We need a three-pole moulded case breaker, 15 A, for panel builders who feed small machines. It has to open all three lines by hand, on overload and on a short circuit, even if someone is holding the handle. The handle should show that it has tripped, and an electrician should be able to test the trip without a fault. It runs at 480 V AC, some panels at 250 V DC, in 40 °C air, on supplies that can deliver 18 kA. UL 489 applies. Figure on 10,000 operations.

It screws to a flat steel back plate with four M4 screws on 123.8 x 34.9 mm, poles also on 34.9. Breakers stand side by side in places 105 mm wide and share the screws between them. Height can go to 180 mm. The back of the door is 82 mm from the back plate, and the handle works through an opening 76 high x 30 wide, centred on the screw pattern. Nothing may stand more than 110 mm off the back plate. Terminals take 14 to 8 AWG copper or 12 to 8 aluminium, tightened from the front to 4.0 N m. One hand should work it with under 50 N, and 80 N against either end of the travel mustn't hurt it. Hot gas must not come out at the person at the door. Keep it under 2 kg.

We'll make 60,000 a year, and it's a middle-priced product. We're a switchgear shop with presses and moulding. Our moulds open straight, with no side slides, and assembly is bench work by hand.

---

## What 15 A and 18 kA ask for

Sizes are in mm; y runs up from the load end and z forward from the back plate.

- Overload: carry 15 A at 40 °C and trip at 135 %, about 20 A.
- Short circuit: 480 V has a peak of 679 V, and the arc must be forced to oppose it. The contacts must part before the mechanism has had time to move.
- Hand: the speed of closing and opening must not depend on the person.
- UL 489 spacing between opposite terminals: 25.4 through air, 50.8 over surfaces.

## Choices that fix the layout

| Choice | Alternative | Why it loses |
|---|---|---|
| Spring toggle drives the contacts | Handle moves them directly | A hand that takes 0.5 s over a 14.8 gap spends 34 ms on the first millimetre of opening: two cycles of arcing at 60 Hz |
| One break per pole, with a braid | Bridge with two breaks | No braid to wear, but 12 silver tips for 6, and twice the contact force to close |
| Bimetal with a heater in series | Electronics on current transformers | Transformers do not see 250 V DC |
| Stout bimetal, 12 x 1.5 | Half the section, no heater | The same fault warms half the section four times as much |
| Thermoset case | Polyamide | Polyamide softens beside an arc and creeps under the terminals |

Each pole runs bottom to top: load lug, trip unit, contact arm, arc chute, line lug. The mechanism sits in the centre pole, 31.6 wide inside. The outer channels are 26.8, enough for a 25 wide magnet. That leaves 5.7 partitions. A crossbar and a trip bar pass through them, so any pole trips all three.

## Snap action and trip-free release

A latched cradle holds the top of a toggle with links of 20 and 15.5. Two tension springs run from the knee to the handle yoke. When their line crosses the upper links, the toggle snaps.

- Spring rate: 79,300 x 1.2⁴ / (8 x 5³ x 17) = 9.7 N/mm. At the opening dead point each is stretched 6.8, so 66 N.
- Handle torque there: 132 N x 7.1 = 937 N mm, or 18 N held close to the door.
- If a contact welds, the knee stays 6.7 on the ON side of the yoke's pivot, so the springs return the handle toward ON.

When the trip bar frees the latch, the cradle rises and the toggle collapses even if the handle is held at ON. The handle comes to rest 8.5° from ON, and 22.5° short of the reset end. Two sears lap the latch by 0.8 at 11.9 from the trip bar's axis, so about 4° of turn releases it. The cradle's latch face slopes 15° and pushes the latch aside.

The travel ends on steel: the yoke's two 3 mm pins strike the side plates. With 80 N at the grip's tip, the reset pin takes 80 x 63 / 25 = 200 N, close beside the yoke's legs: about 65 MPa in bending, where even soft steel bears 200. At ON the anchor pin takes 80 x 63 / 36 = 140 N, while the main springs pull 44 N each at its grooves, 6.6 inside the legs: about 220 MPa on the 2.5 left there. Hardened to class 8.8, 23MnB4 yields at 640; the pin's drawing must ask for that.

## Contacts that help the fault blow them open

Each arm pivots in the crossbar on its own spring. With the pin play taken up, the spring is squeezed 4.1 at 3.6 N/mm, 14.6 N. Levers of 12 and 31.5 turn that into 5.6 N at the tip. Open, the tips stand 14.8 apart.

The line strap is slotted, so current doubles back under the arm and pushes it away; the two side limbs, 7.6 off centre, pull it back less strongly. Over 9 mm of path 10 below the arm, 18 kA gives about 2x10⁻⁷ x 18,000² x 9 x (1/10 − 10/(10² + 7.6²)) = 21 N. That is a rough sum, but well over the contact force, and the arm can give 15° before the toggle moves.

The same loop drives the arc into ten steel plates. Eleven short arcs at 20 to 30 V make 220 to 330 V a pole, with two poles in series on a line-to-line fault. Gas passes a fibre baffle, goes down a flue and leaves upward along the back, away from the door.

## Sensing, test and terminals

The heater warms the bimetal's root, and a screw at its free end pushes the trip bar. Each pole is set at that screw and sealed. The bimetal is also the single turn of a magnet whose armature strikes the same bar; I estimate pick-up at 600 to 900 A. A test button, turned with a screwdriver, swings a lever against the bar.

A 5 mm² braid joins each arm to its bimetal at 3 A/mm², with 49 free between welds. A glass sleeve keeps its current out of the steel mechanism.

The lug has a 10.6 x 8 wire hole under an M10 x 1 screw. At 4.0 N m the screw presses with about 4 / (0.2 x 0.010) = 2,000 N. The two side walls carry it at 2,000 / (2 x 2.7 x 14) = 26 MPa; 6061-T6 yields at about 240. A close seat in the base takes the torque. Aluminium lugs also spare mass.

Round a plain end face the surface between neighbouring lugs would be only 28, against 50.8. Two ribs of 7 between neighbouring poles on each end face make it 28 + 4 x 7 = 56. Over the front it is 20 + 17 + 20 = 57. Between the outer lugs of breakers that stand side by side there are no ribs, and only 2 x 5.2 + 18.2 = 29: each end face needs a further rib of 7 near both outer edges. Base and cover each carry their part of the ribs, and epoxy closes the seam beside the lugs and across the ribs, which would otherwise be a short cut. Silicone would foul the contacts with its vapour.

## Materials and processes at 60,000 a year

| Pieces | Material | Process | What it asks of the shape |
|---|---|---|---|
| Base, cover, handle | BMC | Compression moulding | Draft, straight draw, bearings open to the front |
| Crossbar, trip bar | BMC | Compression moulding | Parted at the axis; the crossbar's pin holes are drilled, as there are no slides |
| Test button, lever | PC V0 | Injection moulding | A tip to heat-stake |
| Straps, arms | Copper | Stamping; straps silver plated | Bend radius of one thickness |
| Side plates, lower links, yokes, armatures, arc plates | Steel DC01 | Stamping, plated | Pin holes of yokes reamed after bending |
| Latch, upper links; cradle | DC01; 16MnCr5 | Stamping, case-hardened | Latch edges ground |
| Bimetal; heater | Clad strip; nichrome | Stamping | Flat feet for the weld |
| Contact tips | AgSnO2 | Pressed and sintered | A silver skin to braze |
| Lugs | Aluminium 6061-T6 | Sawn from extrusion, tapped, tinned | One section |
| Own pins, studs and wire screws | C10C, 23MnB4 | Cold heading | Modest upsets |
| Springs | Spring steel | Coiling | Main springs gauged between their pins |
| Baffles, barriers, cheeks | Vulcanised fibre | Die cutting | Plain holes and slots; webs go down to 1.7 in the cheeks |
| Back shield; labels | PC V0; polyester film | Die cutting | Flat outlines |

Bought: ISO 7045 screws, 3.5 x 16 tapping screws, washers, dowel and parallel pins, and epoxy for the seam. The armature pins are stainless, so that they are not magnetic.

## Bench order

1. Braze tips, heaters and magnets to their straps and arms; weld on the bimetals, fit armatures, and weld a braid to each arm.
2. Build toggle, crossbar and arms; rivet the side plates round them; add the main springs and yoke.
3. Lay straps and trip units in the base, lower in the mechanism, and screw everything from the back. Fit the load lugs.
4. Drop in the trip bar and its spring, then weld the braids to the bimetals across it.
5. Fit chutes, baffles, barriers and handle; calibrate.
6. Stake the test lever to its button in the cover. Lay epoxy in the base's grooves beside the lugs and out across the ribs, close with four screws, let it set, test, and add back shield and labels.

## Verdict on each target

| Target | Verdict |
|---|---|
| Screw pattern, poles on 34.9 | Met |
| 105 wide, 180 high | Met: 104.8, and 174.3 over the ribs of the end faces, with half-round side grooves for the shared screws |
| Door at 82, opening 76 x 30 | Met: face 80.2, button 80.6; the surround clears the opening by about 2 |
| 110 deep over the handle | Met: 96.3 |
| Under 2 kg | Met: 1.70 kg |
| 14 to 8 AWG, 4.0 N m, from the front | Wire sizes and front access met; the tinned lug suits both metals, but its hold on aluminium wire through heat cycles is to be tested; the lug's walls carry the screw's force by the sum above; the base's seat is to be tested |
| Handle under 50 N | 18 N from the springs at the dead point; the reset stroke with friction is to be tested |
| 80 N against either end | Reset pin met; anchor pin met once hardened as above; the moulded grip is to be tested |
| Trips with the handle held, shows it, can be tested | Met by the linkage; trip points to be tested |
| 15 A at 40 °C, 135 % trip | To be tested after calibration |
| 18 kA at 480 V AC; 250 V DC | Breaking the current is to be tested; keeping the overload trip after an 18 kA fault is missed |
| Gas away from the door | Path leads upward; to be tested |
| UL 489 spacing | Between poles, air met at 2 x (5.2 + 7.6) + 12.2, about 38, round the tips of the ribs; surface met by the sums above, 56 against 50.8, with the epoxy's seal to be tested. Between neighbouring breakers, surface missed at 29 until the outer ribs are added. To earthed metal, not shown: the load screws' heads stand 14.4 from the back plate in open air, which must be checked against the standard, and, if it falls short, the back shield extended over them and turned up to close the open ends of their channels |
| 10,000 operations | To be tested |
| 60,000 a year, straight moulds | Fits the processes |
| Middle price | Not costed |

Weak spots I accept or must still settle:

- The epoxy shuts the case for good, so a breaker that fails its last test is scrap.
- The braid has no clip, because a clip would load the bimetal. Its life and its whip under a fault are unproved.
- A fault bolted straight onto the terminals probably spoils the bimetal's setting; if the breaker is then reset and not replaced, the next overload could burn the cable. Before release, bimetal and heater must be resized to keep the overload trip after an 18 kA fault, yet still warm enough to trip at 20 A when new, and tests must prove both. Still to be worked out are the heat that the fault lets through, the section of bimetal that keeps its setting after it, and the heater to match.
- The screws under the line lugs are shut in and cannot be retightened; those under the load lugs are reached only from the back.

The model does not yet have the resized bimetal and heater, nor the outer ribs.

design.py (build123d, millimetres) builds the pieces and their assembly, and ends with product, the parts list, where each made piece names the folder of its shop programs. Its other words: bodies: what moves as one, the first standing still; joins: how the copies of a body hold; joints: a tree, each at 0 in the pose drawn; stops: copies that meet at the end of a range; loops: pins that close a linkage; followers: pushed along until they touch; springs: their two ends; order: each copy with the way it comes from, and how far; show: about six seconds of the product at work; stands: false if it is held, hung or bolted down; mounted: what a wall, door or bench holds; comes_out: pulls right out; limbs: a latch, tab or flap that bends as part of its piece; yearly: how many are made in a year; spec: the ratings, loads, sizes and flows of such a product; tools: tool points with their payload; harnesses: wires and cables with their ends, holds and runs, cut to length. Part 1 of 2:

FILE: design.py
"""Three-pole moulded case circuit breaker, 15 A, 480 V, standing in the tripped position."""
from itertools import pairwise
from math import acos, atan2, degrees, radians, tan

from build123d import *


# Pieces lie on the breaker's back: x across, y from the load end to the line end, z toward the front.
# Points of the mechanism are (y, z); a positive angle turns y toward z.
UPRIGHT = Rot(90, 0, 0)
CUT = Mode.SUBTRACT

# Case
LENGTH, WIDTH, DEPTH, PITCH = 160.3, 104.8, 85.7, 34.9
POLES, PARTITIONS = (-PITCH, 0, PITCH), (-PITCH / 2, PITCH / 2)
DRAFT, END_WIDTH = 0.6, 104.4
SEAM, LEDGE, LOW_STEP, TOP_STEP, FACE = 54, 75, 75.4, 76, 80.2
LOW_STEP_Y, FACE_Y, TOP_STEP_Y = 20.5, (27.2, 119.7), 135.6
RIB_X, RIB_W, RIB_H = 4.5, 3.2, 7  # in pairs on the end faces, they lengthen the surface between neighbouring lugs
SURROUND_W, SURROUND_Y = 26, (47, 116.2)
SLOT_W, SLOT_Y = 12.8, (62.4, 101.6)
BADGE_W, BADGE_Y = 10, 37.3
LABEL_W, LABEL_L, LABEL_T, LABEL_X, LABEL_Y = 36, 60.5, 0.25, 32.8, 88.4
WINDOW_W, WINDOW_L, LUG_Y, MOUTH_W = 17.6, 15, 12.2, 17
MOUNT_Y, MOUNT_D, MOUNT_BORE, BORE_FLOOR = 18.25, 5.2, 9.5, 61  # panel pattern 123.8 x 34.9, No. 8 or M4 screws
COVER_SCREW_Y, COVER_SCREW_BORE, COVER_SCREW_SEAT = 7.8, 7.5, 57
CORNER_X, CORNER_Y, CORNER_D, CORNER_BOSS = 47.3, 4.8, 4.8, 5.7
STEP_HOLES = ((POLES, 129.6, 2.8), (PARTITIONS, 126.4, 4.2))
EJECTOR_D = 4.4
EJECTOR_MARKS = ((11.4, 157.4), (23.7, 157.4), (46.8, 148.7), (46.8, 12), (PITCH, 2.5), (11.4, 2.5), (0, 2.5))
FLOOR, SHELF, SCREW_SEAT, TERMINAL_SEAT, PILOT_D, PILOT_DEPTH = 7, 22, 5, 18.5, 3, 14
REAR_CHANNEL, REAR_CHANNEL_W, LUG_SEAT_W, LUG_SEAT_H, WELL_D = 15, 18.4, 16.5, 12, 8.6
CHANNELS, CHANNEL_Y = (26.8, 31.6, 26.8), (25, 107.5)
ARC_ROOM_W, ARC_ROOM_Y, FLUE_W, SCREEN_Y = 26.6, (110, 134), 22, (138.2, 140.6)
ARC_CEILING, LOW_CEILING, CEILING, CEILING_Y = 68, 70, 77, 30
TONGUE_W, TONGUE_H, LUG_TONGUE_X, LUG_TONGUE_Y = 1.9, 2.8, 11.5, (3, 24.9)  # labyrinths in the seam
LAP_W, LAP_Y, INNER_SEAM, LAP_GAP = 101.2, (22.7, 136.3), 46, 0.25  # the cover reaches into the base all round the poles
WALL_W = PITCH - (CHANNELS[0] + CHANNELS[1]) / 2
WALL_X = (CHANNELS[1] + WALL_W) / 2
SHIELD_W, SHIELD_Y, SHIELD_TAB_Y, SHIELD_T = 98, (23.5, 133), 156, 1.5  # keeps live screw heads and exhaust off the panel

STRAP_W, STRAP_T, STRAP_END = 12, 2, 5.2
HEATER_END, HEATER_RISER, HEATER_T, HEATER_Z, HEATER_BOSS, LOAD_SCREW, LOAD_FOOT = 19.5, 26.5, 1.5, 7.5, 7, 37.5, 43
LINE_RISER, LINE_SCREW = 22.5, 53.5
LOOP_W, LOOP_Y, RUNNER_W, RUNNER_Y, LOOP_SLOT = 19, (27.5, 58), 7, (33, 50.5), 2.2
LUG_W, LUG_L, LUG_H, LUG_FLOOR, LUG_THREAD, LUG_DRILL = 16, 14, 27.5, 10.5, 6.8, (3.3, 8)
WIRE_W, WIRE_H, WIRE_VEE = 10.6, 8, 2.1  # UL 486 box lug for 14 to 8 AWG; the screw's tip reaches its floor
WIRE_SCREW_D, WIRE_SCREW_PITCH, WIRE_SCREW_L, WIRE_SCREW_TIP, WIRE_GAP = 10, 1, 16.5, 6, 4
DRIVER_SLOT_W, DRIVER_SLOT_H = 1.6, 2.5
TIP_W, TIP_L, TIP_T, CONTACT_Y = 5, 7, 2, 119
ARM_T, ARM_HUB, ARM_TAIL, ARM_TAIL_H, ARM_TAIL_L = 3, 4.5, 2.5, 5, 20.5
WIPE, BLOW_OFF = 6, 15  # degrees that an arm gives on closing (the play of the pins takes 2.6), and further under a fault
BIMETAL_W, BIMETAL_T, BIMETAL_X, BIMETAL_Y, BIMETAL_TOP, CALIBRATION_Z = 12, 1.5, -1.8, 29, 67, 56.5
COLLAR_H, BIMETAL_COLLAR_H = 1.2, 0.8
TERMINAL = SHELF + STRAP_T
BIMETAL_ROOT = HEATER_Z + HEATER_T
CONTACT = Vector(CONTACT_Y, FLOOR + STRAP_T + TIP_T)

# Braids: rope of fine copper strands, its ends pressed flat and lap welded; a glass sleeve keeps its current out of the steel
AMPS, BRAID_MM2, BRAID_D, BRAID_L, WELD_PAD = 15, 5, 3.2, 49, 5
BRAID_LEAN, BRAID_SPLAY = 12, 12  # degrees by which it leaves the arm's tail away from the knee, and away from the cradle
BRAID_ARCH = ((Vector(49, 57), 8.2), (Vector(59.5, 50.5), 8.2), (Vector(63.5, 39), 6.5))  # point and x: over the latch, under the reset pin
FLAG_X, FLAG_Y, FLAG_Z = 12, 37, 54  # the bimetal's weld flag is no narrower than the strip, and stands 2 clear of the magnet yoke
BAY_X, BAY_Y, BAY_FLOOR = (-1.8, 6.5), 0.5, -0.8  # room in the crossbar for tail and braid; its floor stops an arm that is blown open

# Mechanism, latched and ON
SHEET, BEND_R, PLAY, PRESS = 1.5, 1, 0.15, 0.03
PIN_D, SPACER_D, STUD_D, RIVET_HEAD_D, RIVET_HEAD_H = 3, 4, 5, 4.5, 0.8
PRESS_HOLE, END_PLAY, LEAD_IN = PIN_D - PRESS, 0.2, 0.3
FRAME_W, FRAME_GAP, YOKE_W, YOKE_LEG, CRADLE_T = 23.6, 0.6, 30, 12, 2
FOOT_Y, FOOT_L, FOOT_SCREW_X, FOOT_TOE = (58, 86), 11, 5.5, 4.5
YOKE_PIVOT, CROSSBAR_AXIS, CRADLE_PIVOT = Vector(79.5, 33), Vector(73, 18), Vector(101, 45)
LATCH_PIVOT, TRIP_AXIS, KICKER = Vector(49.5, 20), Vector(43.5, 40.8), Vector(97.5, 56)
ARM_PIN = Vector(14.5, 2)  # on the crossbar
LINK_PIN, CRADLE_TIP = Vector(-19, 10), Vector(-45.5, -5.4)  # on the cradle
SPRING_PIN, RESET_PIN, BRIDGE = Vector(0, 37.5), Vector(-11, 28.5), 43  # on the yoke
UPPER_LINK, LOWER_LINK, LINK_W, UPPER_LINK_W = 20, 15.5, 7.6, 8.6
UPPER_LINK_X, LOWER_LINK_X, MAIN_SPRING_X = 1.9, 3.55, 7.65
KNEE_PIN_L, HOOK_GROOVE_D, HOOK_GROOVE_W, STAKE_RING_D, STAKE_RING_H = 21, 2.5, 1.4, 3.7, 0.4
CRADLE_COLLAR_D, CRADLE_COLLAR_H, ARM_HOLE = 5.5, 1.5, 3.05
HANDLE_ON, HANDLE_TRIPPED, HANDLE_RESET = -18, -9.5, 13  # with a contact welded the knee stays on the ON side of the yoke's pivot
OPEN, CRADLE_TRIPPED, CRADLE_RESET, KICK_SHORT = 24, -13, 1.5, 2.5
CROSSBAR_D, HOLDER_W, HOLDER_H, HOLDER_Y, POCKET_Y, POCKET_Z = 11, 16, 7, (-6, 23.5), 2.5, -5.5

# Handle
SKIRT_R, SKIRT_T, SKIRT_W, SKIRT_ANGLE = 49.7, 2.6, 17, 42
GRIP_W, GRIP_ROOT, GRIP_TIP, GRIP_R = 11.6, 9, 6.7, 63.3
PEG_D, SKIRT_GAP = 4, 0.6

# Trip unit
LATCH_FACE, LATCH_W, LATCH_H, LATCH_EAR, LATCH_WINDOW, LATCH_LAND = 7.5, 18, 30.5, 4.5, (13, 11), 1.9
LATCH_HEAD_W, LATCH_SHOULDER = 8, 23  # the centre braid passes beside the head
LATCH_SLOPE = 15  # the cradle pushes the freed latch aside at a friction of up to 0.6
TRIP_BAR_D, PADDLE_W, PADDLE_T, PADDLE_H, PAD_H, PAD_REACH = 6, 9, 3, 17.5, 6.5, 6.3
SEAR_X, SEAR_W, SEAR_T, SEAR_REACH, SEAR_LIP, TRIP_SWING, LATCH_SPRING_Z = 3.6, 3.2, 2, 11.9, 2, 11, 47.5
MAGNET_W, MAGNET_T, MAGNET_BACK, MAGNET_Z, MAGNET_FOOT_Y = 25, 2, 25.5, (29, 52), 19.6
ARMATURE_PIVOT, ARMATURE_EAR, ARMATURE_SWING, TAIL_W, TAIL_L = Vector(33.5, 40), 2.6, 14, 6, 13.5
POLE_FACE, POLE_L, ARMATURE_PIN_D, ARMATURE_SPRING_X, ARMATURE_SPRING_Z = 4.2, 21, 2, 6.4, 32.5  # trips at 600 to 900 A
ARMATURE_PIN_HOLE = ARMATURE_PIN_D - 0.02
SEAT_H, LATCH_SEAT_D, ARMATURE_SEAT_D = 0.7, 3, 2.1  # half-sheared pegs that seat the springs
CALIBRATION_GAP, BIMETAL_BEND = 0.4, 3  # the screw is set to trip between 100 and 135 % of the rated current

# Test button
BUTTON_X, BUTTON_Y, BUTTON_D, BUTTON_H, BUTTON_SEAT = 43.2, 34.6, 9.6, 2, 78.6
BUTTON_BORE, BUTTON_SLOT_L, BUTTON_SLOT_W = 10.4, 4.2, 1
JOURNAL_D, JOURNAL_L, STEM, STEM_CORE, LEVER_T, STAKE_D, STAKE_H = 6.5, 4.8, 4.2, 2, 3, 6.4, 1
HUB_D, LEVER_ARM, LEVER_W, LEVER_NOSE, LEAF_L, LEAF_T, LEAF_X = 8, 18.2, 4, 6.4, 50, 1.1, 2
LEAF_PRELOAD, FINGER_X, FINGER_W, FINGER_H, TEST_TURN, STOP_D, STOP_R = 0.4, 26.5, 5, 32.7, 16, 4, 11
LEVER_Z = BUTTON_SEAT - JOURNAL_L - LEVER_T

# Arc chute
PLATE_W, PLATE_L, PLATE_T, PLATE_COUNT, PLATE_PITCH, FIRST_PLATE, CHUTE_Y = 20, 18, 1.2, 10, 2.5, 11.5, 122
NOTCH_W, NOTCH_Y = 8, (2, 6)
TAB_W, TAB_Y, TAB_HEAD_W, TAB_HEAD_L = 2.7, (-6, 2), 3.9, 1  # every other plate is turned over, which staggers the tabs
FIBRE, CHEEK_L, CHEEK_H, CHEEK_HOLE, BAFFLE_W = 1.5, 19.5, 60.4, 3, 25
VENT_L, VENT_W, VENT_Z, VENT_PITCH, VENT_COUNT = 18, 3, 17.5, 6.5, 4
ARM_SLOT_W, ARM_SLOT_H, SKIRT_NOTCH = 4.6, 33, 3.5

# Standard parts. Screws: thread, length, head diameter, head height, point. Washers: bore, outside, thickness
BACK_SCREW, CALIBRATION_SCREW, COVER_SCREW = (3, 6, 5.6, 2.4), (2, 10, 4, 1.6), (3.5, 16, 6.6, 2.9, 2.8)
LUG_SCREW, TERMINAL_SCREW = (4, 8, 8, 3.1), (4, 12, 8, 3.1)
BACK_WASHER, LUG_WASHER, ARM_PIN_L, ARMATURE_PIN_L = (3.2, 7, 0.5), (4.3, 9, 1), 22, 26

# Springs: wire, outside diameter, active coils, free length
MAIN_SPRING, CONTACT_SPRING = (1.2, 6.2, 17, 26), (0.7, 5.5, 6, 14.5)
LATCH_SPRING, ARMATURE_SPRING = (0.35, 4.2, 7, 14), (0.3, 3, 16, 14)


def turned(point, angle):
    return point.rotate(Axis.Z, angle)


def heading(way):
    return degrees(atan2(way.Y, way.X))


def toggle(cradle, crossbar, side):
    """Top pin, knee and bottom pin of the toggle; side is 1 when it is straight, -1 when folded."""
    top, bottom = CRADLE_PIVOT + turned(LINK_PIN, cradle), CROSSBAR_AXIS + turned(ARM_PIN, crossbar)
    span = (bottom - top).length
    fold = degrees(acos((UPPER_LINK**2 + span**2 - LOWER_LINK**2) / (2 * UPPER_LINK * span)))
    return top, top + turned(bottom - top, side * fold) * (UPPER_LINK / span), bottom


def flank(start, end, pin_d, over):
    """Ends of the edge that lies to the left of a pin which slides from start to end."""
    way = (end - start).normalized()
    aside = turned(way, 90) * (pin_d / 2)
    return start + aside - way * over, end + aside + way * over


# The tripped position
TOP, KNEE, BOTTOM = toggle(CRADLE_TRIPPED, OPEN, -1)
ARM_ANGLE = OPEN - WIPE
ARM_NOSE = CONTACT - CROSSBAR_AXIS - ARM_PIN
ARM_STOP = BOTTOM + turned(Vector(12, ARM_HUB + SPACER_D / 2), ARM_ANGLE)
ANCHOR = YOKE_PIVOT + turned(SPRING_PIN, HANDLE_TRIPPED)
HOOK = (ANCHOR - KNEE).normalized() * (PIN_D / 2)
LATCH_SPAN = CRADLE_PIVOT - LATCH_PIVOT
LATCH_EDGE = (LATCH_SPAN + CRADLE_TIP).Y + SHEET * tan(radians(LATCH_SLOPE))
LATCH_ANGLE = heading(LATCH_SPAN) - degrees(acos((LATCH_FACE + CRADLE_TIP.length) / LATCH_SPAN.length))
SEAR_REST = LATCH_PIVOT + turned(Vector(LATCH_FACE - SHEET, LATCH_EDGE), LATCH_ANGLE) - TRIP_AXIS
SEAR_LAP, TRIP_ANGLE = TRIP_AXIS.Y - LATCH_PIVOT.Y - LATCH_EDGE, heading(SEAR_REST)
ARMATURE_PINS = (ARMATURE_PIVOT, ARMATURE_PIVOT + turned(Vector(POLE_FACE - ARMATURE_PIN_D / 2, 8), ARMATURE_SWING))
ARMATURE_SEAT = Vector(POLE_FACE, ARMATURE_SPRING_Z - ARMATURE_PIVOT.Y - 0.5)
MAIN_ENDS = (KNEE + HOOK, ANCHOR - HOOK)  # free and fitted lengths lie between the pins; the hooks round them add 5.5
TAIL_RISE = (ARM_PIN.X - POCKET_Y - CONTACT_SPRING[1] / 2) * tan(radians(WIPE))
CONTACT_ENDS = [CROSSBAR_AXIS + turned(Vector(POCKET_Y, z), OPEN) for z in (POCKET_Z, ARM_PIN.Y + ARM_TAIL + TAIL_RISE)]
LATCH_ENDS = (TRIP_AXIS + turned(Vector(PADDLE_T / 2 + 0.2, LATCH_SPRING_Z - TRIP_AXIS.Y), TRIP_ANGLE),
              LATCH_PIVOT + turned(Vector(LATCH_FACE - SHEET, LATCH_SPRING_Z - LATCH_PIVOT.Y), LATCH_ANGLE))
ARMATURE_ENDS = (Vector(MAGNET_BACK + MAGNET_T, ARMATURE_SPRING_Z),  # the rim of its end coil bears on the leaning armature
                 ARMATURE_PIVOT + turned(ARMATURE_SEAT - Vector(0.25, 0), ARMATURE_SWING))
CALIBRATION_HEAD = Vector(TRIP_AXIS.X - PAD_REACH - CALIBRATION_GAP - CALIBRATION_SCREW[1], CALIBRATION_Z)
FRAME_PINS = (KICKER, ARM_STOP, LATCH_PIVOT)
PLATES = [(FIRST_PLATE + i * PLATE_PITCH, (-1) ** i) for i in range(PLATE_COUNT)]


def both_ends(xs, y):
    return [(x, end) for end in (y, LENGTH - y) for x in xs]


LUGS = both_ends(POLES, LUG_Y)
LOAD_LUGS, LINE_LUGS = LUGS[:3], LUGS[3:]
COVER_SCREWS = both_ends(PARTITIONS, COVER_SCREW_Y)
MOUNTS = both_ends((-1.5 * PITCH, *PARTITIONS, 1.5 * PITCH), MOUNT_Y)
CORNERS = both_ends((-CORNER_X, CORNER_X), CORNER_Y)
LUG_TONGUES = [x + side * LUG_TONGUE_X for x in POLES for side in (-1, 1)]
RIBS = [x + side * RIB_X for x in PARTITIONS for side in (-1, 1)]
TONGUES = (((-WALL_X, WALL_X), LAP_Y[0] + 1, LAP_Y[1] - 1, INNER_SEAM + LAP_GAP), (LUG_TONGUES, *LUG_TONGUE_Y, SEAM),
           (LUG_TONGUES, LENGTH - LUG_TONGUE_Y[1], LENGTH - LUG_TONGUE_Y[0], SEAM))
HEATER_SCREWS = [(x + BIMETAL_X, LOAD_SCREW) for x in POLES]
BACK_SCREWS = (HEATER_SCREWS + [(x, LENGTH - LINE_SCREW) for x in POLES]
               + [(x, y) for x in (-FOOT_SCREW_X, FOOT_SCREW_X) for y in FOOT_Y])


def block(width, ys, zs, xs=(0,), corner=0, mode=Mode.ADD, draft=DRAFT):
    """Pads or pockets that narrow from the first level of zs to the second."""
    with BuildSketch(Plane.XY.offset(zs[0])) as plan:
        with Locations([(x, sum(ys) / 2) for x in xs]):
            Rectangle(width, ys[1] - ys[0])
        if corner:
            fillet(plan.vertices(), corner)
    faces = [face if zs[1] > zs[0] else -face for face in plan.sketch.faces()]
    extrude(faces, abs(zs[1] - zs[0]), taper=draft, mode=mode)


def cored(d, places, zs, mode=CUT, draft=DRAFT):
    """Round holes or bosses that narrow from the first level of zs to the second."""
    height = abs(zs[1] - zs[0])
    with Locations([(x, y, sum(zs) / 2) for x, y in places]):
        if draft:
            Cone(d / 2, d / 2 - height * tan(radians(draft)), height, rotation=(180 * (zs[1] < zs[0]), 0, 0), mode=mode)
        else:
            Cylinder(d / 2, height, mode=mode)


def rod(d, z0, z1, at=(0, 0), mode=Mode.ADD):
    cored(d, [at], (z0, z1), mode, 0)


def cross_holes(d, *centres, length=WIDTH):
    with Locations([(0, *tuple(centre)[:2]) for centre in centres]):
        Cylinder(d / 2, length, rotation=(0, 90, 0), mode=CUT)


def outline(points, corner, holes=()):
    """A side view with rounded corners, and holes as (centre, diameter)."""
    with BuildSketch(Plane.YZ) as side:
        Polygon(*points, align=None)
        fillet(side.vertices(), corner)
        for centre, d in holes:
            with Locations(centre):
                Circle(d / 2, mode=CUT)
    return side.sketch


def bent(plane, points, thickness, radius=BEND_R):
    """The section of a strip with square bends, from the corners of its middle line."""
    points = [Vector(point) for point in points]
    ways = [(b - a).normalized() * (thickness / 2) for a, b in pairwise(points)]
    mitres = [turned(way, 90) for way in (ways[0], *[a + b for a, b in pairwise(ways)], ways[-1])]
    with BuildSketch(plane) as section:
        Polygon(*[point + mitre * side for side in (-1, 1) for point, mitre in list(zip(points, mitres))[::-side]], align=None)
        for corner, (a, b) in zip(points[1:], pairwise(ways)):
            fillet(section.vertices().sort_by_distance(corner + b - a)[0], radius)
            fillet(section.vertices().sort_by_distance(corner + a - b)[0], radius + thickness)
    return section.sketch


def tapped_collar(plane, d, thickness, height=COLLAR_H):
    """A drawn and tapped collar that stands on the plane."""
    with Locations(plane):
        Cylinder((d + thickness) / 2, height, align=(Align.CENTER, Align.CENTER, Align.MIN))
        Cylinder(d / 2, 2 * (thickness + height), mode=CUT)


def spring_seat(plane, d, thickness):
    """A half-sheared peg that stands on the plane."""
    with Locations(plane):
        Cylinder(d / 2, 2 * SEAT_H)
    with Locations(plane.offset(-thickness)):
        Cylinder(d / 2, 2 * SEAT_H, mode=CUT)


JOURNALS = ((CROSSBAR_AXIS, CROSSBAR_D / 2 + PLAY, DRAFT), (TRIP_AXIS, TRIP_BAR_D / 2 + PLAY, 30))  # the trip bar swings in over a slope


def bearing_slot(axis, r, slope, width, start, gap, mode):
    """The way down to a bearing in each partition, or the finger that fills it, from start above the axis."""
    for x in (-WALL_X, WALL_X):
        sections = []
        for rise in (start, INNER_SEAM + LAP_GAP - axis.Y):
            near, far = (rise * tan(radians(angle)) for angle in (DRAFT, slope))
            with BuildSketch(Plane((x, axis.X + (far - near) / 2, axis.Y + rise))) as section:
                Rectangle(width + 2 * near, 2 * (r - gap) + near + far)
            sections.append(section.sketch.face())
        loft(sections, ruled=True, mode=mode)


def wire_mouths(mode):
    block(MOUTH_W, (-2, LENGTH + 2), (SEAM, SHELF), POLES, 0, mode, 3.5)


def rear_channels(mode):
    """At the load end they lead to the terminal screws; at the line end they open into the flues, and vent the arc upward."""
    for ys in ((-REAR_CHANNEL, HEATER_END), (ARC_ROOM_Y[1] + 0.5, LENGTH + REAR_CHANNEL)):
        block(REAR_CHANNEL_W, ys, (0, REAR_CHANNEL), POLES, 2, mode, 3)
    cored(LUG_WASHER[1] + 0.6, LOAD_LUGS, (REAR_CHANNEL, TERMINAL_SEAT), mode)


def shield_outline(gap):
    with BuildSketch() as plan:
        with Locations((0, sum(SHIELD_Y) / 2)):
            Rectangle(SHIELD_W + 2 * gap, SHIELD_Y[1] - SHIELD_Y[0] + 2 * gap)
        with Locations([(x, SHIELD_Y[1]) for x in POLES]):
            Rectangle(FLUE_W + 2 * gap, 2 * (SHIELD_TAB_Y - SHIELD_Y[1] + gap))
        fillet(plan.vertices(), 1.5)
    return plan.sketch


def make_base():
    with BuildPart() as base:
        block(END_WIDTH, (0, LENGTH), (SEAM, 0))
        block(RIB_W, (-RIB_H, LENGTH + RIB_H), (SEAM, 0), RIBS)
        block(WIDTH, (FACE_Y[0], TOP_STEP_Y), (SEAM, 0))
        # the rebate for the cover, pole channels, ways for the line straps, arc rooms and the flues behind them
        block(LAP_W, LAP_Y, (SEAM, INNER_SEAM), corner=2, mode=CUT)
        for x, width in zip(POLES, CHANNELS):
            block(width, CHANNEL_Y, (INNER_SEAM, FLOOR), [x], 2, CUT)
        block(LOOP_W + 1.2, (CHANNEL_Y[1] - 1, ARC_ROOM_Y[0] + 1), (INNER_SEAM, FLOOR), POLES, 0, CUT)
        block(ARC_ROOM_W, ARC_ROOM_Y, (INNER_SEAM, FLOOR), POLES, 1, CUT)
        block(FLUE_W, (ARC_ROOM_Y[1] - 1, SCREEN_Y[1] + LAP_GAP), (SEAM, FLOOR), POLES, 0, CUT)
        # lug chambers, whose ends take the pull of the wires and whose narrow seats the torque of the wire screws
        block(WINDOW_W, (STRAP_END - 0.8, LENGTH - STRAP_END + 0.8), (SEAM, SHELF + LUG_SEAT_H), POLES, 0, CUT)
        block(LUG_SEAT_W, (STRAP_END - 0.35, LENGTH - STRAP_END + 0.35), (SHELF + LUG_SEAT_H, SHELF), POLES, 0, CUT)
        wire_mouths(CUT)
        rear_channels(CUT)
        cored(TERMINAL_SCREW[0] + 0.5, LOAD_LUGS, (SHELF, TERMINAL_SEAT))
        cored(LUG_WASHER[1] + 0.8, LINE_LUGS, (SHELF, SHELF - LUG_WASHER[2] - LUG_SCREW[3] - 0.6))
        # room for the heaters, the bosses that keep their warmth off the floor, and the nests of the frame's feet
        block(BIMETAL_W + 0.5, (HEATER_END - 0.5, HEATER_RISER), (SHELF, SHELF - HEATER_T - 0.4), [x for x, _ in HEATER_SCREWS], 0, CUT)
        cored(HEATER_BOSS, HEATER_SCREWS, (FLOOR, HEATER_Z), Mode.ADD)
        block(CHANNELS[1], (FOOT_Y[0] - FOOT_L / 2 - 3, FOOT_Y[1] + FOOT_L / 2 + 3), (FLOOR, FLOOR + SHEET))
        nest_x = FOOT_SCREW_X - FOOT_TOE - PLAY + FRAME_W / 4 + 0.5
        for y in FOOT_Y:
            block(FRAME_W / 2 + 1, (y - FOOT_L / 2 - PLAY, y + FOOT_L / 2 + PLAY), (FLOOR + SHEET, FLOOR), (-nest_x, nest_x), 0, CUT)
        # grooves and bearings in the partitions
        for xs, start, end, z in TONGUES:
            block(TONGUE_W + 0.5, (start - 0.3, end + 0.3), (z, z - TONGUE_H - 0.3), xs, 0, CUT)
        for axis, r, slope in JOURNALS:
            bearing_slot(axis, r, slope, 2 * WALL_W, 0, 0, CUT)
            cross_holes(2 * r, axis, length=2 * PITCH)
        # panel holes, whose outer halves are the side grooves, and the seats of the screws and the shield
        cored(MOUNT_D + 1.1, MOUNTS, (0, SEAM))
        cored(PILOT_D, COVER_SCREWS, (SEAM, SEAM - PILOT_DEPTH), draft=0)
        cored(9, COVER_SCREWS, (0, SEAM - PILOT_DEPTH - 4))  # coring
        extrude(shield_outline(0.3), SHIELD_T, mode=CUT)
        cored(WELL_D, BACK_SCREWS, (0, SCREW_SEAT))
        cored(BACK_SCREW[0] + 0.6, BACK_SCREWS, (SCREW_SEAT, HEATER_Z), draft=0)
    return base.part


def make_cover():
    with BuildPart() as cover:
        block(END_WIDTH, (LOW_STEP_Y, FACE_Y[1]), (SEAM, LOW_STEP))
        cored(MOUNT_BORE + 4, MOUNTS[1:3], (LOW_STEP, LEDGE), draft=0)
        block(END_WIDTH, (0, LENGTH), (SEAM, LEDGE))
        block(RIB_W, (-RIB_H, LENGTH + RIB_H), (SEAM, LEDGE), RIBS)
        block(WIDTH, (FACE_Y[0], TOP_STEP_Y), (SEAM, TOP_STEP))
        block(WIDTH, (FACE_Y[0], FACE_Y[1] + 0.3), (SEAM, FACE))
        block(2 * LABEL_X + LABEL_W + 1, (LABEL_Y - LABEL_L / 2 - 0.8, LABEL_Y + LABEL_L / 2 + 0.3), (FACE, FACE - LABEL_T), corner=1, mode=CUT)
        block(BADGE_W, (BADGE_Y, SURROUND_Y[0] + 1), (FACE, FACE - 0.6), mode=CUT)
        block(SURROUND_W, SURROUND_Y, (FACE - 1, DEPTH), corner=1.2, draft=4)
        fillet(cover.edges().group_by(Axis.Z)[-1], 0.4)
        # lug windows, whose outer corners give way to the corner holes
        for x, y in LUGS:
            block(WINDOW_W, (y - WINDOW_L / 2, y + WINDOW_L / 2), (LEDGE, SEAM), [x], 1.2, CUT)
        for x, y in CORNERS:
            with Locations(Pos(x, y, SEAM) * Rot(Z=heading(Vector(-x, LENGTH / 2 - y)) - 70)):
                Cone(CORNER_BOSS + 0.3, CORNER_BOSS, LEDGE - SEAM, arc_size=140, align=None)
        cored(CORNER_D, CORNERS, (LEDGE, BORE_FLOOR))
        cored(MOUNT_BORE, MOUNTS, (TOP_STEP, BORE_FLOOR))
        cored(MOUNT_D, MOUNTS, (BORE_FLOOR, SEAM))
        cored(COVER_SCREW_BORE, COVER_SCREWS, (LEDGE, COVER_SCREW_SEAT))
        cored(4.2, COVER_SCREWS, (COVER_SCREW_SEAT, SEAM))
        cored(EJECTOR_D, sorted({(side * x, y) for x, y in EJECTOR_MARKS for side in (-1, 1)}), (LEDGE, LEDGE - 0.2))
        for xs, y, d in STEP_HOLES:
            cored(d, [(x, y) for x in xs], (TOP_STEP, ARC_CEILING + 2))
            cored(1.35 * d, [(x, y) for x in xs], (TOP_STEP, TOP_STEP - d / 4), draft=45)
        # the lap and the rooms inside it
        block(LAP_W - 2 * LAP_GAP, (LAP_Y[0] + LAP_GAP, LAP_Y[1] - LAP_GAP), (SEAM, INNER_SEAM + LAP_GAP), corner=2)
        for x, width in zip(POLES, CHANNELS):
            block(width, CHANNEL_Y, (INNER_SEAM, LOW_CEILING), [x], 2, CUT)
            block(width, (CEILING_Y, CHANNEL_Y[1]), (INNER_SEAM, CEILING), [x], 2, CUT)
        block(WINDOW_W, (LAP_Y[0], CEILING_Y), (INNER_SEAM, ARC_CEILING), POLES, 0, CUT)
        block(ARC_ROOM_W, ARC_ROOM_Y, (INNER_SEAM, ARC_CEILING), POLES, 1, CUT)
        with BuildSketch(Plane.YZ):
            with Locations(YOKE_PIVOT):
                Circle(SKIRT_R + SKIRT_GAP)
        extrude(amount=SKIRT_W / 2 + SKIRT_GAP, both=True, mode=CUT)
        block(SLOT_W, SLOT_Y, (DEPTH, CEILING), mode=CUT)
        # tongues, screens that shut the lugs off from trip units and flues, and fingers that cap the bearings
        for xs, *ys, z in TONGUES:
            block(TONGUE_W, ys, (z, z - TONGUE_H), xs)
        block(LUG_SEAT_W - 0.2, (LAP_Y[0] - 2.5, LAP_Y[0]), (SEAM, TERMINAL + MAGNET_T + 0.5), POLES)
        block(FLUE_W - 2 * LAP_GAP, SCREEN_Y, (SEAM, SHELF - 1), POLES)
        block(STRAP_W + 0.8, (SCREEN_Y[0] - 1, SCREEN_Y[1] + 1), (SHELF - 1, TERMINAL + 0.3), POLES, 0, CUT)  # holds the line strap down
        for axis, r, slope in JOURNALS:
            bearing_slot(axis, r, slope, WALL_W - 0.8, 0.75 * r, LAP_GAP, Mode.ADD)
            cross_holes(2 * r, axis)
        # bearing of the test button, its two stops, and the boss for its spring arm
        boss = BUTTON_SEAT - JOURNAL_L + 0.2
        block(BUTTON_D + 4, (CEILING_Y - 1, BUTTON_Y + 7), (CEILING, boss), [BUTTON_X])
        cored(BUTTON_BORE, [(BUTTON_X, BUTTON_Y)], (FACE, BUTTON_SEAT))
        rod(JOURNAL_D + 0.25, boss, BUTTON_SEAT, (BUTTON_X, BUTTON_Y), CUT)
        stops = [turned(Vector(-STOP_R, side * (LEVER_W + STOP_D) / 2), angle) for side, angle in ((-1, 0), (1, -TEST_TURN))]
        cored(STOP_D, [(BUTTON_X + stop.X, BUTTON_Y + stop.Y) for stop in stops], (CEILING, boss - LEVER_T), Mode.ADD)
        leaf_end = BUTTON_Y + LEAF_L
        block(4, (leaf_end - 4, leaf_end - 1), (CEILING, boss - LEVER_T - 1), [BUTTON_X + LEAF_X + LEAF_T / 2 - LEAF_PRELOAD + 2], 1)
    return cover.part


def make_label():
    with BuildPart() as label:
        with BuildSketch():
            RectangleRounded(LABEL_W, LABEL_L, 1.2)
        extrude(amount=LABEL_T)
    return label.part


def make_back_shield():
    with BuildPart() as shield:
        extrude(shield_outline(0), SHIELD_T)
    return shield.part


def make_handle():
    with BuildPart() as handle:
        for z, width, length in ((SKIRT_R - 1, GRIP_W, GRIP_ROOT), (GRIP_R, GRIP_W - 0.4, GRIP_TIP)):
            with BuildSketch(Plane.XY.offset(z)):
                Rectangle(width, length)
        loft()
        fillet(handle.edges().filter_by_position(Axis.Z, SKIRT_R, GRIP_R + 1), 0.8)
        with BuildSketch(Plane.XZ.rotated((-SKIRT_ANGLE, 0, 0))):
            with Locations((0, SKIRT_R - SKIRT_T / 2)):
                Trapezoid(SKIRT_W, SKIRT_T, 87, rotation=180)
        revolve(axis=Axis.X, revolution_arc=2 * SKIRT_ANGLE)
        # saddle and peg on the yoke's bridge
        seat = YOKE_LEG / 2 + 0.1
        block(GRIP_W, (-seat - 2.5, seat + 2.5), (SKIRT_R - 1.5, BRIDGE - 2))
        block(SKIRT_W, (-seat, seat), (BRIDGE - 2, BRIDGE), mode=CUT)
        rod(PEG_D, BRIDGE - 2, BRIDGE)
    return handle.part


def make_test_button(staked=True):
    with BuildPart() as button:
        rod(BUTTON_D, 0, BUTTON_H)
        fillet(button.edges().sort_by(Axis.Z)[-1], 0.3)
        block(BUTTON_SLOT_L, (-BUTTON_SLOT_W / 2, BUTTON_SLOT_W / 2), (BUTTON_H, BUTTON_H / 4), mode=CUT)
        cored(JOURNAL_D, [(0, 0)], (0, -JOURNAL_L), Mode.ADD)
        end = -JOURNAL_L - LEVER_T
        block(STEM, (-STEM / 2, STEM / 2), (-JOURNAL_L, end), corner=0.4, draft=0)
        tip_d = STAKE_D if staked else STEM - 0.1
        tip = end - STAKE_H * (STAKE_D**2 - STEM_CORE**2) / (tip_d**2 - STEM_CORE**2)
        cored(tip_d, [(0, 0)], (end, tip), Mode.ADD)
        cored(STEM_CORE, [(0, 0)], (tip, -1))
    return button.part


def make_test_lever():
    with BuildPart() as lever:
        with BuildSketch():
            Circle(HUB_D / 2)
            SlotCenterPoint((-LEVER_ARM / 2, 0), (0, 0), LEVER_W)
            SlotCenterPoint((-LEVER_ARM, (LEVER_NOSE - LEVER_W / 2) / 2), (-LEVER_ARM, 0), LEVER_W)
            with Locations((LEAF_X, LEAF_L / 2)):
                Rectangle(LEAF_T, LEAF_L)
            RectangleRounded(STEM + 0.1, STEM + 0.1, 0.4, mode=CUT)
        extrude(amount=LEVER_T)
    return lever.part


WIRE_WAY = [(side * x, LUG_FLOOR + z) for side in (1, -1) for x, z in
            ((WIRE_W / 2 - WIRE_VEE, 0), (WIRE_W / 2, WIRE_VEE), (WIRE_W / 2, WIRE_H))[::side]]
LUG_SECTION = [(side * x, z) for side in (1, -1) for x, z in
               ((LUG_W / 2 - 0.5, 0), (LUG_W / 2, 0.5), (LUG_W / 2, LUG_H - 1), (LUG_W / 2 - 1, LUG_H))[::side]]


def make_lug():
    with BuildPart() as lug:
        with BuildSketch(Plane.XZ):
            Polygon(*LUG_SECTION, align=None)
            Polygon(*WIRE_WAY, align=None, mode=CUT)
        extrude(amount=LUG_L / 2, both=True)
        rod(WIRE_SCREW_D, LUG_FLOOR + WIRE_H, LUG_H, mode=CUT)
        rod(LUG_SCREW[0], 0, LUG_THREAD, mode=CUT)  # blind, so that the wire lies on a whole floor
        rod(LUG_DRILL[0], 0, LUG_DRILL[1], mode=CUT)
    return lug.part


def make_wire_screw():
    with BuildPart() as screw:
        rod(WIRE_SCREW_D, 0, WIRE_SCREW_L)
        chamfer(screw.edges().sort_by(Axis.Z)[0], (WIRE_SCREW_D - WIRE_SCREW_TIP) / 2)
        chamfer(screw.edges().sort_by(Axis.Z)[-1], 0.6)
        with Locations((0, 0, WIRE_SCREW_L)):
            Box(WIRE_SCREW_D, DRIVER_SLOT_W, 2 * DRIVER_SLOT_H, mode=CUT)
    return screw.part


def cranked(width, thickness, ys, top, bottom):
    """A strip that steps down from one level to the other: ys are its start, its riser and its end."""
    start, riser, end = ys[0], ys[1] + thickness / 2, ys[2]
    high, low = top - thickness / 2, bottom + thickness / 2
    extrude(bent(Plane.YZ, [(start, high), (riser, high), (riser, low), (end, low)], thickness, thickness), width / 2, both=True)


def make_line_strap():
    # A slot turns the current back under the arm, which blows the arm open and drives the arc along the runner into the plates.
    with BuildPart() as strap:
        cranked(STRAP_W, STRAP_T, (STRAP_END, LINE_RISER, LOOP_Y[0]), TERMINAL, FLOOR)
        fillet(strap.edges().filter_by(Axis.Z).group_by(Axis.Y)[0], 1)
        with BuildSketch(Plane.XY.offset(FLOOR)) as loop:
            with Locations((0, sum(LOOP_Y) / 2)):
                RectangleRounded(LOOP_W, LOOP_Y[1] - LOOP_Y[0], 2)
            with Locations((0, RUNNER_Y[1])):
                for gap, mode in ((LOOP_SLOT, CUT), (0, Mode.ADD)):
                    Rectangle(RUNNER_W + 2 * gap, RUNNER_Y[1] - RUNNER_Y[0] + gap, align=(Align.CENTER, Align.MAX), mode=mode)
            fillet(loop.face().inner_wires()[0].vertices(), 1)
        extrude(amount=STRAP_T)
        rod(LUG_SCREW[0] + 0.5, SHELF, TERMINAL, (0, LUG_Y), CUT)
        tapped_collar(Plane((0, LINE_SCREW, FLOOR + STRAP_T)), BACK_SCREW[0], STRAP_T)
    return strap.part


def make_load_strap():
    with BuildPart() as strap:
        block(LUG_W, (STRAP_END, CHANNEL_Y[0]), (SHELF, TERMINAL), corner=1, draft=0)
        rod(TERMINAL_SCREW[0] + 0.5, SHELF, TERMINAL, (0, LUG_Y), CUT)
    return strap.part


def make_heater():
    # In series with the bimetal, whose root it warms, so that the bimetal can be stout enough for a short circuit.
    with BuildPart() as heater:
        cranked(BIMETAL_W, HEATER_T, (HEATER_END, HEATER_RISER, LOAD_FOOT), SHELF, HEATER_Z)
        ends = heater.edges().filter_by(Axis.Z).group_by(Axis.Y)
        fillet(ends[0] + ends[-1], 1)
        tapped_collar(Plane((0, LOAD_SCREW, BIMETAL_ROOT)), BACK_SCREW[0], HEATER_T)
    return heater.part


def make_contact_tip():
    with BuildPart() as tip:
        with BuildSketch():
            RectangleRounded(TIP_W, TIP_L, 0.8)
        extrude(amount=TIP_T)
    return tip.part


def make_contact_arm():
    heel, toe, sole = ARM_NOSE.X - TIP_L / 2 - 1, ARM_NOSE.X + TIP_L / 2 + 1, ARM_NOSE.Y + TIP_T
    tail, top = -ARM_TAIL_L, ARM_TAIL + ARM_TAIL_H  # the braid is welded to its side, behind the contact spring
    seat = [turned(Vector(y, -ARM_HUB), WIPE) for y in (-4, HOLDER_Y[1] - ARM_PIN.X + 1)]  # lies flat in the crossbar when open
    points = [(tail, ARM_TAIL), (-7.5, ARM_TAIL), *seat, (heel - 4, -ARM_HUB), (heel, sole), (toe, sole), (toe, -2),
              (heel - 13, ARM_HUB), (-1, ARM_HUB), (-5, top), (tail, top)]
    with BuildPart() as arm:
        extrude(outline(points, 1.5, [((0, 0), ARM_HOLE)]), ARM_T / 2, both=True)
    return arm.part


def holder_pockets(mode):
    """In each holder: the arm's slot, whose floor is its stop, the braid's bay, room for the lower links, and the spring's pocket."""
    stop = ARM_PIN.Y - ARM_HUB
    block(ARM_T + 0.6, (POCKET_Y, HOLDER_Y[1] + 1), (HOLDER_H, stop), POLES, 0, mode)
    block(BAY_X[1] - BAY_X[0], (HOLDER_Y[0] - 2, BAY_Y), (HOLDER_H, BAY_FLOOR), [x + sum(BAY_X) / 2 for x in POLES], 0.5, mode)
    block(2 * LOWER_LINK_X + SHEET + 0.8, (ARM_PIN.X - 7, ARM_PIN.X + 4.4), (HOLDER_H, stop - 1), POLES, 0.5, mode)
    cored(CONTACT_SPRING[1] + 0.8, [(x, POCKET_Y) for x in POLES], (HOLDER_H, POCKET_Z), mode)


def make_crossbar(drilled=True):
    r, collar = CROSSBAR_D / 2, FRAME_W / 2 - END_PLAY
    with BuildPart() as crossbar:
        with BuildSketch():  # the bar, with a collar inside each side plate
            Rectangle(2 * PITCH, r, align=(Align.CENTER, Align.MIN))
            Polygon((collar - 2.4, r), (collar, r), (collar - 0.3, r + 2.5), (collar - 2.1, r + 2.5), align=None)
            mirror(about=Plane.YZ)
        revolve(axis=Axis.X)
        for side in (1, -1):
            block(HOLDER_W, HOLDER_Y, (0, side * HOLDER_H), POLES, draft=1)
        holder_pockets(CUT)
        if drilled:
            cross_holes(PIN_D + 0.1, ARM_PIN)
    return crossbar.part


def side_plate(side):
    """The plate lies about x = 0, with its feet turned toward the middle of the breaker."""
    low, gap = FLOOR + SHEET + BEND_R + 1, CROSSBAR_D / 2 + FRAME_GAP
    reset_stop = (YOKE_PIVOT + turned(RESET_PIN, HANDLE_RESET)).X - PIN_D / 2
    on_stop = (YOKE_PIVOT + turned(SPRING_PIN, HANDLE_ON)).X + PIN_D / 2
    end = LATCH_PIVOT.X - LATCH_EAR
    points = [(end, low), (93.5, low), (99, 27), (106.5, 37), (106.5, 52), (100, 70.3), (on_stop, 70.3), (on_stop, 64), (86, 55),
              (reset_stop, 55), (reset_stop, 61), (55, 61), (49, 38), (end, 34)]
    holes = [(pin, PIN_D + 0.1) for pin in (*FRAME_PINS, YOKE_PIVOT)] + [(CRADLE_PIVOT, PIN_D + PLAY)]
    screw = side * (FOOT_SCREW_X - (FRAME_W + SHEET) / 2)
    with BuildPart() as plate:
        extrude(outline(points, 1, holes), SHEET / 2, both=True)
        with BuildSketch(Plane.YZ):
            SlotCenterPoint((CROSSBAR_AXIS.X, low), CROSSBAR_AXIS, 2 * gap)
        extrude(amount=SHEET, both=True, mode=CUT)
        for y in FOOT_Y:
            foot = [(0, low), (0, FLOOR + SHEET / 2), (screw - side * FOOT_TOE, FLOOR + SHEET / 2)]
            extrude(bent(Plane.XZ.offset(-y), foot, SHEET), FOOT_L / 2, both=True)
            tapped_collar(Plane((screw, y, FLOOR + SHEET)), BACK_SCREW[0], SHEET)
    return plate.part


def make_left_plate():
    return side_plate(-1)


def make_right_plate():
    return side_plate(1)


def make_cradle():
    # The reset pin rides on its ramp and turns it down under the latch; once freed, it rises to the kicker pin.
    def on_cradle(point, angle):
        return turned(point - CRADLE_PIVOT, -angle)

    ramp = flank(on_cradle(YOKE_PIVOT + turned(RESET_PIN, HANDLE_TRIPPED), CRADLE_TRIPPED),
                 on_cradle(YOKE_PIVOT + turned(RESET_PIN, HANDLE_RESET), CRADLE_RESET), PIN_D, 3)
    kicker = on_cradle(KICKER, CRADLE_TRIPPED)
    stop = flank(kicker, kicker + turned(Vector(1, 0), 140), SPACER_D, 7)
    neck = CRADLE_TIP + turned(Vector(LATCH_LAND, 0), LATCH_SLOPE)
    heel = turned(CRADLE_TIP, 14)
    with BuildPart() as cradle:
        with BuildSketch(Plane.YZ):
            with BuildLine():
                FilletPolyline(heel, (-38, heel.Y), (-33, -1), (-14, 1), (-3, -5), (5, -5), (5, 2), *stop, (-22, 15), *ramp, neck, radius=1.5)
                Line(neck, CRADLE_TIP)  # latch face
                ThreePointArc(CRADLE_TIP, turned(CRADLE_TIP, 7), heel)  # holds the latch aside until reset
            make_face()
            Circle((SPACER_D - PRESS) / 2, mode=CUT)
            with Locations(LINK_PIN):
                Circle((SPACER_D + PLAY) / 2, mode=CUT)
        extrude(amount=CRADLE_T / 2, both=True)
    return cradle.part


def make_upper_link():
    # Its ear meets the kicker pin: this stops the knee past centre, and folds the toggle when the cradle rises.
    top, knee, _ = toggle(0, 0, 1)
    ear = flank(turned(KICKER - top, -90 - heading(knee - top)), turned(KICKER - TOP, -90 - heading(KNEE - TOP) - KICK_SHORT), SPACER_D, 2.5)
    r = UPPER_LINK_W / 2
    points = [(-r, r), (-r, -UPPER_LINK - r), (r, -UPPER_LINK - r), (r, -12), ear[0] + Vector(-2, -4), *ear, (r, r)]
    with BuildPart() as link:
        extrude(outline(points, 2, [((0, 0), PIN_D + 0.1), ((0, -UPPER_LINK), SPACER_D + PLAY)]), SHEET / 2, both=True)
    return link.part


def make_lower_link():
    with BuildPart() as link:
        with BuildSketch(Plane.YZ):
            SlotCenterPoint((0, -LOWER_LINK / 2), (0, 0), LINK_W)
            with Locations((0, 0), (0, -LOWER_LINK)):
                Circle((PIN_D + 0.1) / 2, mode=CUT)
        extrude(amount=SHEET / 2, both=True)
    return link.part


def make_handle_yoke(drilled=True):
    x, half, bend = (YOKE_W - SHEET) / 2, YOKE_LEG / 2, BRIDGE - 4
    points = [(-half, -3.5), (half, -3.5), (half, bend + 1.2), (-half, bend + 1.2), (-half, 35),
              RESET_PIN + Vector(-4, 3.5), RESET_PIN + Vector(-4, -3), (-half, 17)]
    with BuildPart() as yoke:
        extrude(bent(Plane.XZ, [(-x, bend), (-x, BRIDGE - SHEET / 2), (x, BRIDGE - SHEET / 2), (x, bend)], SHEET), half, both=True)
        leg = outline(points, 1)
        for side in (-1, 1):
            extrude(Pos(side * x) * leg, SHEET / 2, both=True)
        with BuildSketch(Plane.YZ):  # forks, which the main springs hold on the studs
            SlotCenterPoint((0, -5), (0, 0), STUD_D + PLAY)
        extrude(amount=YOKE_W, both=True, mode=CUT)
        rod(PEG_D + 0.2, bend, BRIDGE, mode=CUT)
        if drilled:
            cross_holes(PRESS_HOLE, SPRING_PIN, RESET_PIN)
    return yoke.part


def make_latch():
    x, y = (FRAME_W - SHEET) / 2 - END_PLAY, LATCH_FACE - SHEET / 2
    with BuildPart() as latch:
        extrude(bent(Plane.XY, [(-x, -LATCH_EAR), (-x, y), (x, y), (x, -LATCH_EAR)], SHEET), LATCH_EAR, both=True)
        fillet(latch.edges().filter_by(Axis.X).group_by(Axis.Y)[0], 4)
        cross_holes(SPACER_D + PLAY, (0, 0))
        with BuildSketch(Plane.XZ.offset(-y)) as plate:
            Rectangle(LATCH_W, LATCH_SHOULDER, align=(Align.CENTER, Align.MIN))
            Rectangle(LATCH_HEAD_W, LATCH_H + 1, align=(Align.CENTER, Align.MIN))
            with Locations((0, LATCH_EDGE)):
                Rectangle(*LATCH_WINDOW, align=(Align.CENTER, Align.MAX), mode=CUT)
            fillet(plate.vertices(), 1)
        extrude(amount=SHEET / 2, both=True)
        spring_seat(Plane((0, LATCH_FACE - SHEET, LATCH_SPRING_Z - LATCH_PIVOT.Y), z_dir=(0, -1, 0)), LATCH_SEAT_D, SHEET)
    return latch.part


def make_trip_bar():
    with BuildPart() as bar:
        Cylinder(TRIP_BAR_D / 2, 2 * PITCH + CHANNELS[0] - 1.2, rotation=(0, 90, 0))
        with BuildSketch(Plane.XZ):
            with Locations([(x, PADDLE_H / 2) for x in POLES]):
                Rectangle(PADDLE_W, PADDLE_H)
            with Locations((FINGER_X, FINGER_H / 2)):  # for the test lever
                Rectangle(FINGER_W, FINGER_H)
        extrude(amount=PADDLE_T / 2, both=True)
        with BuildSketch(Plane.XZ.offset(PADDLE_T / 2)):  # pads for armatures and calibration screws
            with Locations([(x, PADDLE_H - PAD_H / 2) for x in POLES]):
                Rectangle(PADDLE_W - 1, PAD_H)
        extrude(amount=PAD_REACH - PADDLE_T / 2, taper=1)
        # Two sears block the latch; their lips rest under the edge of its window, so that the moulded step alone sets the lap.
        for reach, drop in ((SEAR_REACH, 0), (SEAR_REACH + SEAR_LIP, SEAR_LAP)):
            with BuildSketch(Plane.ZX):
                with Locations([(reach * tan(radians(DRAFT)) - drop, side * SEAR_X) for side in (-1, 1)]):
                    Rectangle(SEAR_T, SEAR_W, align=(Align.MAX, Align.CENTER))
            extrude(amount=reach, taper=DRAFT)
        with BuildSketch(Plane.ZX):
            with Locations((LATCH_SPRING_Z - TRIP_AXIS.Y, 0)):
                Circle(LATCH_SEAT_D / 2)
        extrude(amount=PADDLE_T, taper=3)
    return bar.part

def make_bimetal():
    y, z = BIMETAL_Y + BIMETAL_T / 2, BIMETAL_ROOT + BIMETAL_T / 2
    with BuildPart() as bimetal:
        extrude(bent(Plane.YZ, [(y, BIMETAL_TOP), (y, z), (LOAD_FOOT, z)], BIMETAL_T, BIMETAL_T), BIMETAL_W / 2, both=True)
        extrude(bent(Plane.XY.offset(FLAG_Z), [(0, y), (FLAG_X, y), (FLAG_X, FLAG_Y)], BIMETAL_T, BIMETAL_T), BIMETAL_TOP - FLAG_Z)
        fillet(bimetal.edges().sort_by_distance((BIMETAL_W / 2, y, FLAG_Z))[0], 3)  # spreads the current where it turns into the flag
        top, foot = bimetal.edges().filter_by(Axis.Y).group_by(Axis.Z)[-1], bimetal.edges().filter_by(Axis.Z).group_by(Axis.Y)[-1]
        flag = bimetal.edges().filter_by(Axis.X).group_by(Axis.X)[-1]
        fillet(top.group_by(Axis.X)[0] + foot + flag, 1)
        rod(BACK_SCREW[0] + HEATER_T + PLAY, BIMETAL_ROOT, BIMETAL_ROOT + BIMETAL_T, (0, LOAD_SCREW), CUT)  # over the heater's collar
        tapped_collar(Plane((0, BIMETAL_Y + BIMETAL_T, CALIBRATION_Z), z_dir=(0, 1, 0)), CALIBRATION_SCREW[0], BIMETAL_T, BIMETAL_COLLAR_H)
    return bimetal.part


def make_magnet_yoke(drilled=True):
    # The edges of its legs are the pole faces; they meet the armature only below the pivot.
    x, back, (low, high) = (MAGNET_W - MAGNET_T) / 2, MAGNET_BACK + MAGNET_T / 2, MAGNET_Z
    root, toe = back + 3, ARMATURE_PIVOT + Vector(POLE_FACE, -POLE_L)
    with BuildPart() as magnet:
        extrude(bent(Plane.XY.offset(low), [(-x, root + 2), (-x, back), (x, back), (x, root + 2)], MAGNET_T), high - low)
        leg = outline([(root, toe.Y), toe, (toe.X, high), (root, high)], 1)
        for side in (-1, 1):
            extrude(Pos(side * x) * leg, MAGNET_T / 2, both=True)
        foot = [(MAGNET_FOOT_Y, TERMINAL + MAGNET_T / 2), (back, TERMINAL + MAGNET_T / 2), (back, low)]
        extrude(bent(Plane.YZ, foot, MAGNET_T), STRAP_W / 2, both=True)
        spring_seat(Plane((ARMATURE_SPRING_X, MAGNET_BACK + MAGNET_T, ARMATURE_SPRING_Z), z_dir=(0, 1, 0)), ARMATURE_SEAT_D, MAGNET_T)
        if drilled:
            cross_holes(ARMATURE_PIN_HOLE, *ARMATURE_PINS)
    return magnet.part


def make_armature():
    # Its narrow tail rests on a non-magnetic pin, clear of the flux, and strikes the trip bar.
    x, y = MAGNET_W / 2 - MAGNET_T - 0.3 - SHEET / 2, POLE_FACE + SHEET / 2
    waist, shoulder = x - SHEET / 2 - BEND_R, ARMATURE_EAR + SHEET
    half = [(MAGNET_W / 2, -POLE_L), (MAGNET_W / 2, -shoulder), (waist - 1, -shoulder), (waist - 1, shoulder),
            (TAIL_W / 2, shoulder + 2), (TAIL_W / 2, TAIL_L)]
    with BuildPart() as armature:
        extrude(bent(Plane.XY, [(-x, -ARMATURE_EAR), (-x, y), (x, y), (x, -ARMATURE_EAR)], SHEET), ARMATURE_EAR, both=True)
        fillet(armature.edges().filter_by(Axis.X).group_by(Axis.Y)[0], 2)
        cross_holes(ARMATURE_PIN_D + PLAY, (0, 0))
        with BuildSketch(Plane.XZ.offset(-y)) as plate:
            Polygon(*half, *[(-u, v) for u, v in half[::-1]], align=None)
            fillet(plate.vertices(), 0.7)
        extrude(amount=SHEET / 2, both=True)
        spring_seat(Plane((ARMATURE_SPRING_X, POLE_FACE, ARMATURE_SEAT.Y), z_dir=(0, -1, 0)), ARMATURE_SEAT_D, SHEET)
    return armature.part


def rivet_head(z, way, riveted):
    """The end of a tenon, before or after it is riveted over."""
    d = RIVET_HEAD_D if riveted else PIN_D
    rod(d, z, z + way * RIVET_HEAD_H * (RIVET_HEAD_D / d) ** 2)


def shoulder_rivet(length, riveted):
    with BuildPart() as pin:
        Cylinder(SPACER_D / 2, length)
        Cylinder(PIN_D / 2, length + 2 * SHEET)
        for way in (-1, 1):
            rivet_head(way * (length / 2 + SHEET), way, riveted)
    return pin.part


def make_frame_pin(riveted=True):
    return shoulder_rivet(FRAME_W, riveted)


def make_link_pin(riveted=True):
    return shoulder_rivet(2 * UPPER_LINK_X - SHEET, riveted)


def make_yoke_stud(riveted=True):
    with BuildPart() as stud:
        rod(STUD_D, 0, SHEET + 0.3)
        rod(PIN_D, -SHEET, 0)
        rivet_head(-SHEET, -1, riveted)
    return stud.part


def make_cradle_pin():
    with BuildPart() as pin:
        Cylinder(SPACER_D / 2, FRAME_W - 2 * END_PLAY)
        chamfer(pin.edges().filter_by(GeomType.CIRCLE), LEAD_IN)
        Cylinder(PIN_D / 2, FRAME_W + 2 * (SHEET + END_PLAY))
        rod(CRADLE_COLLAR_D, CRADLE_T / 2, CRADLE_T / 2 + CRADLE_COLLAR_H)
    return pin.part
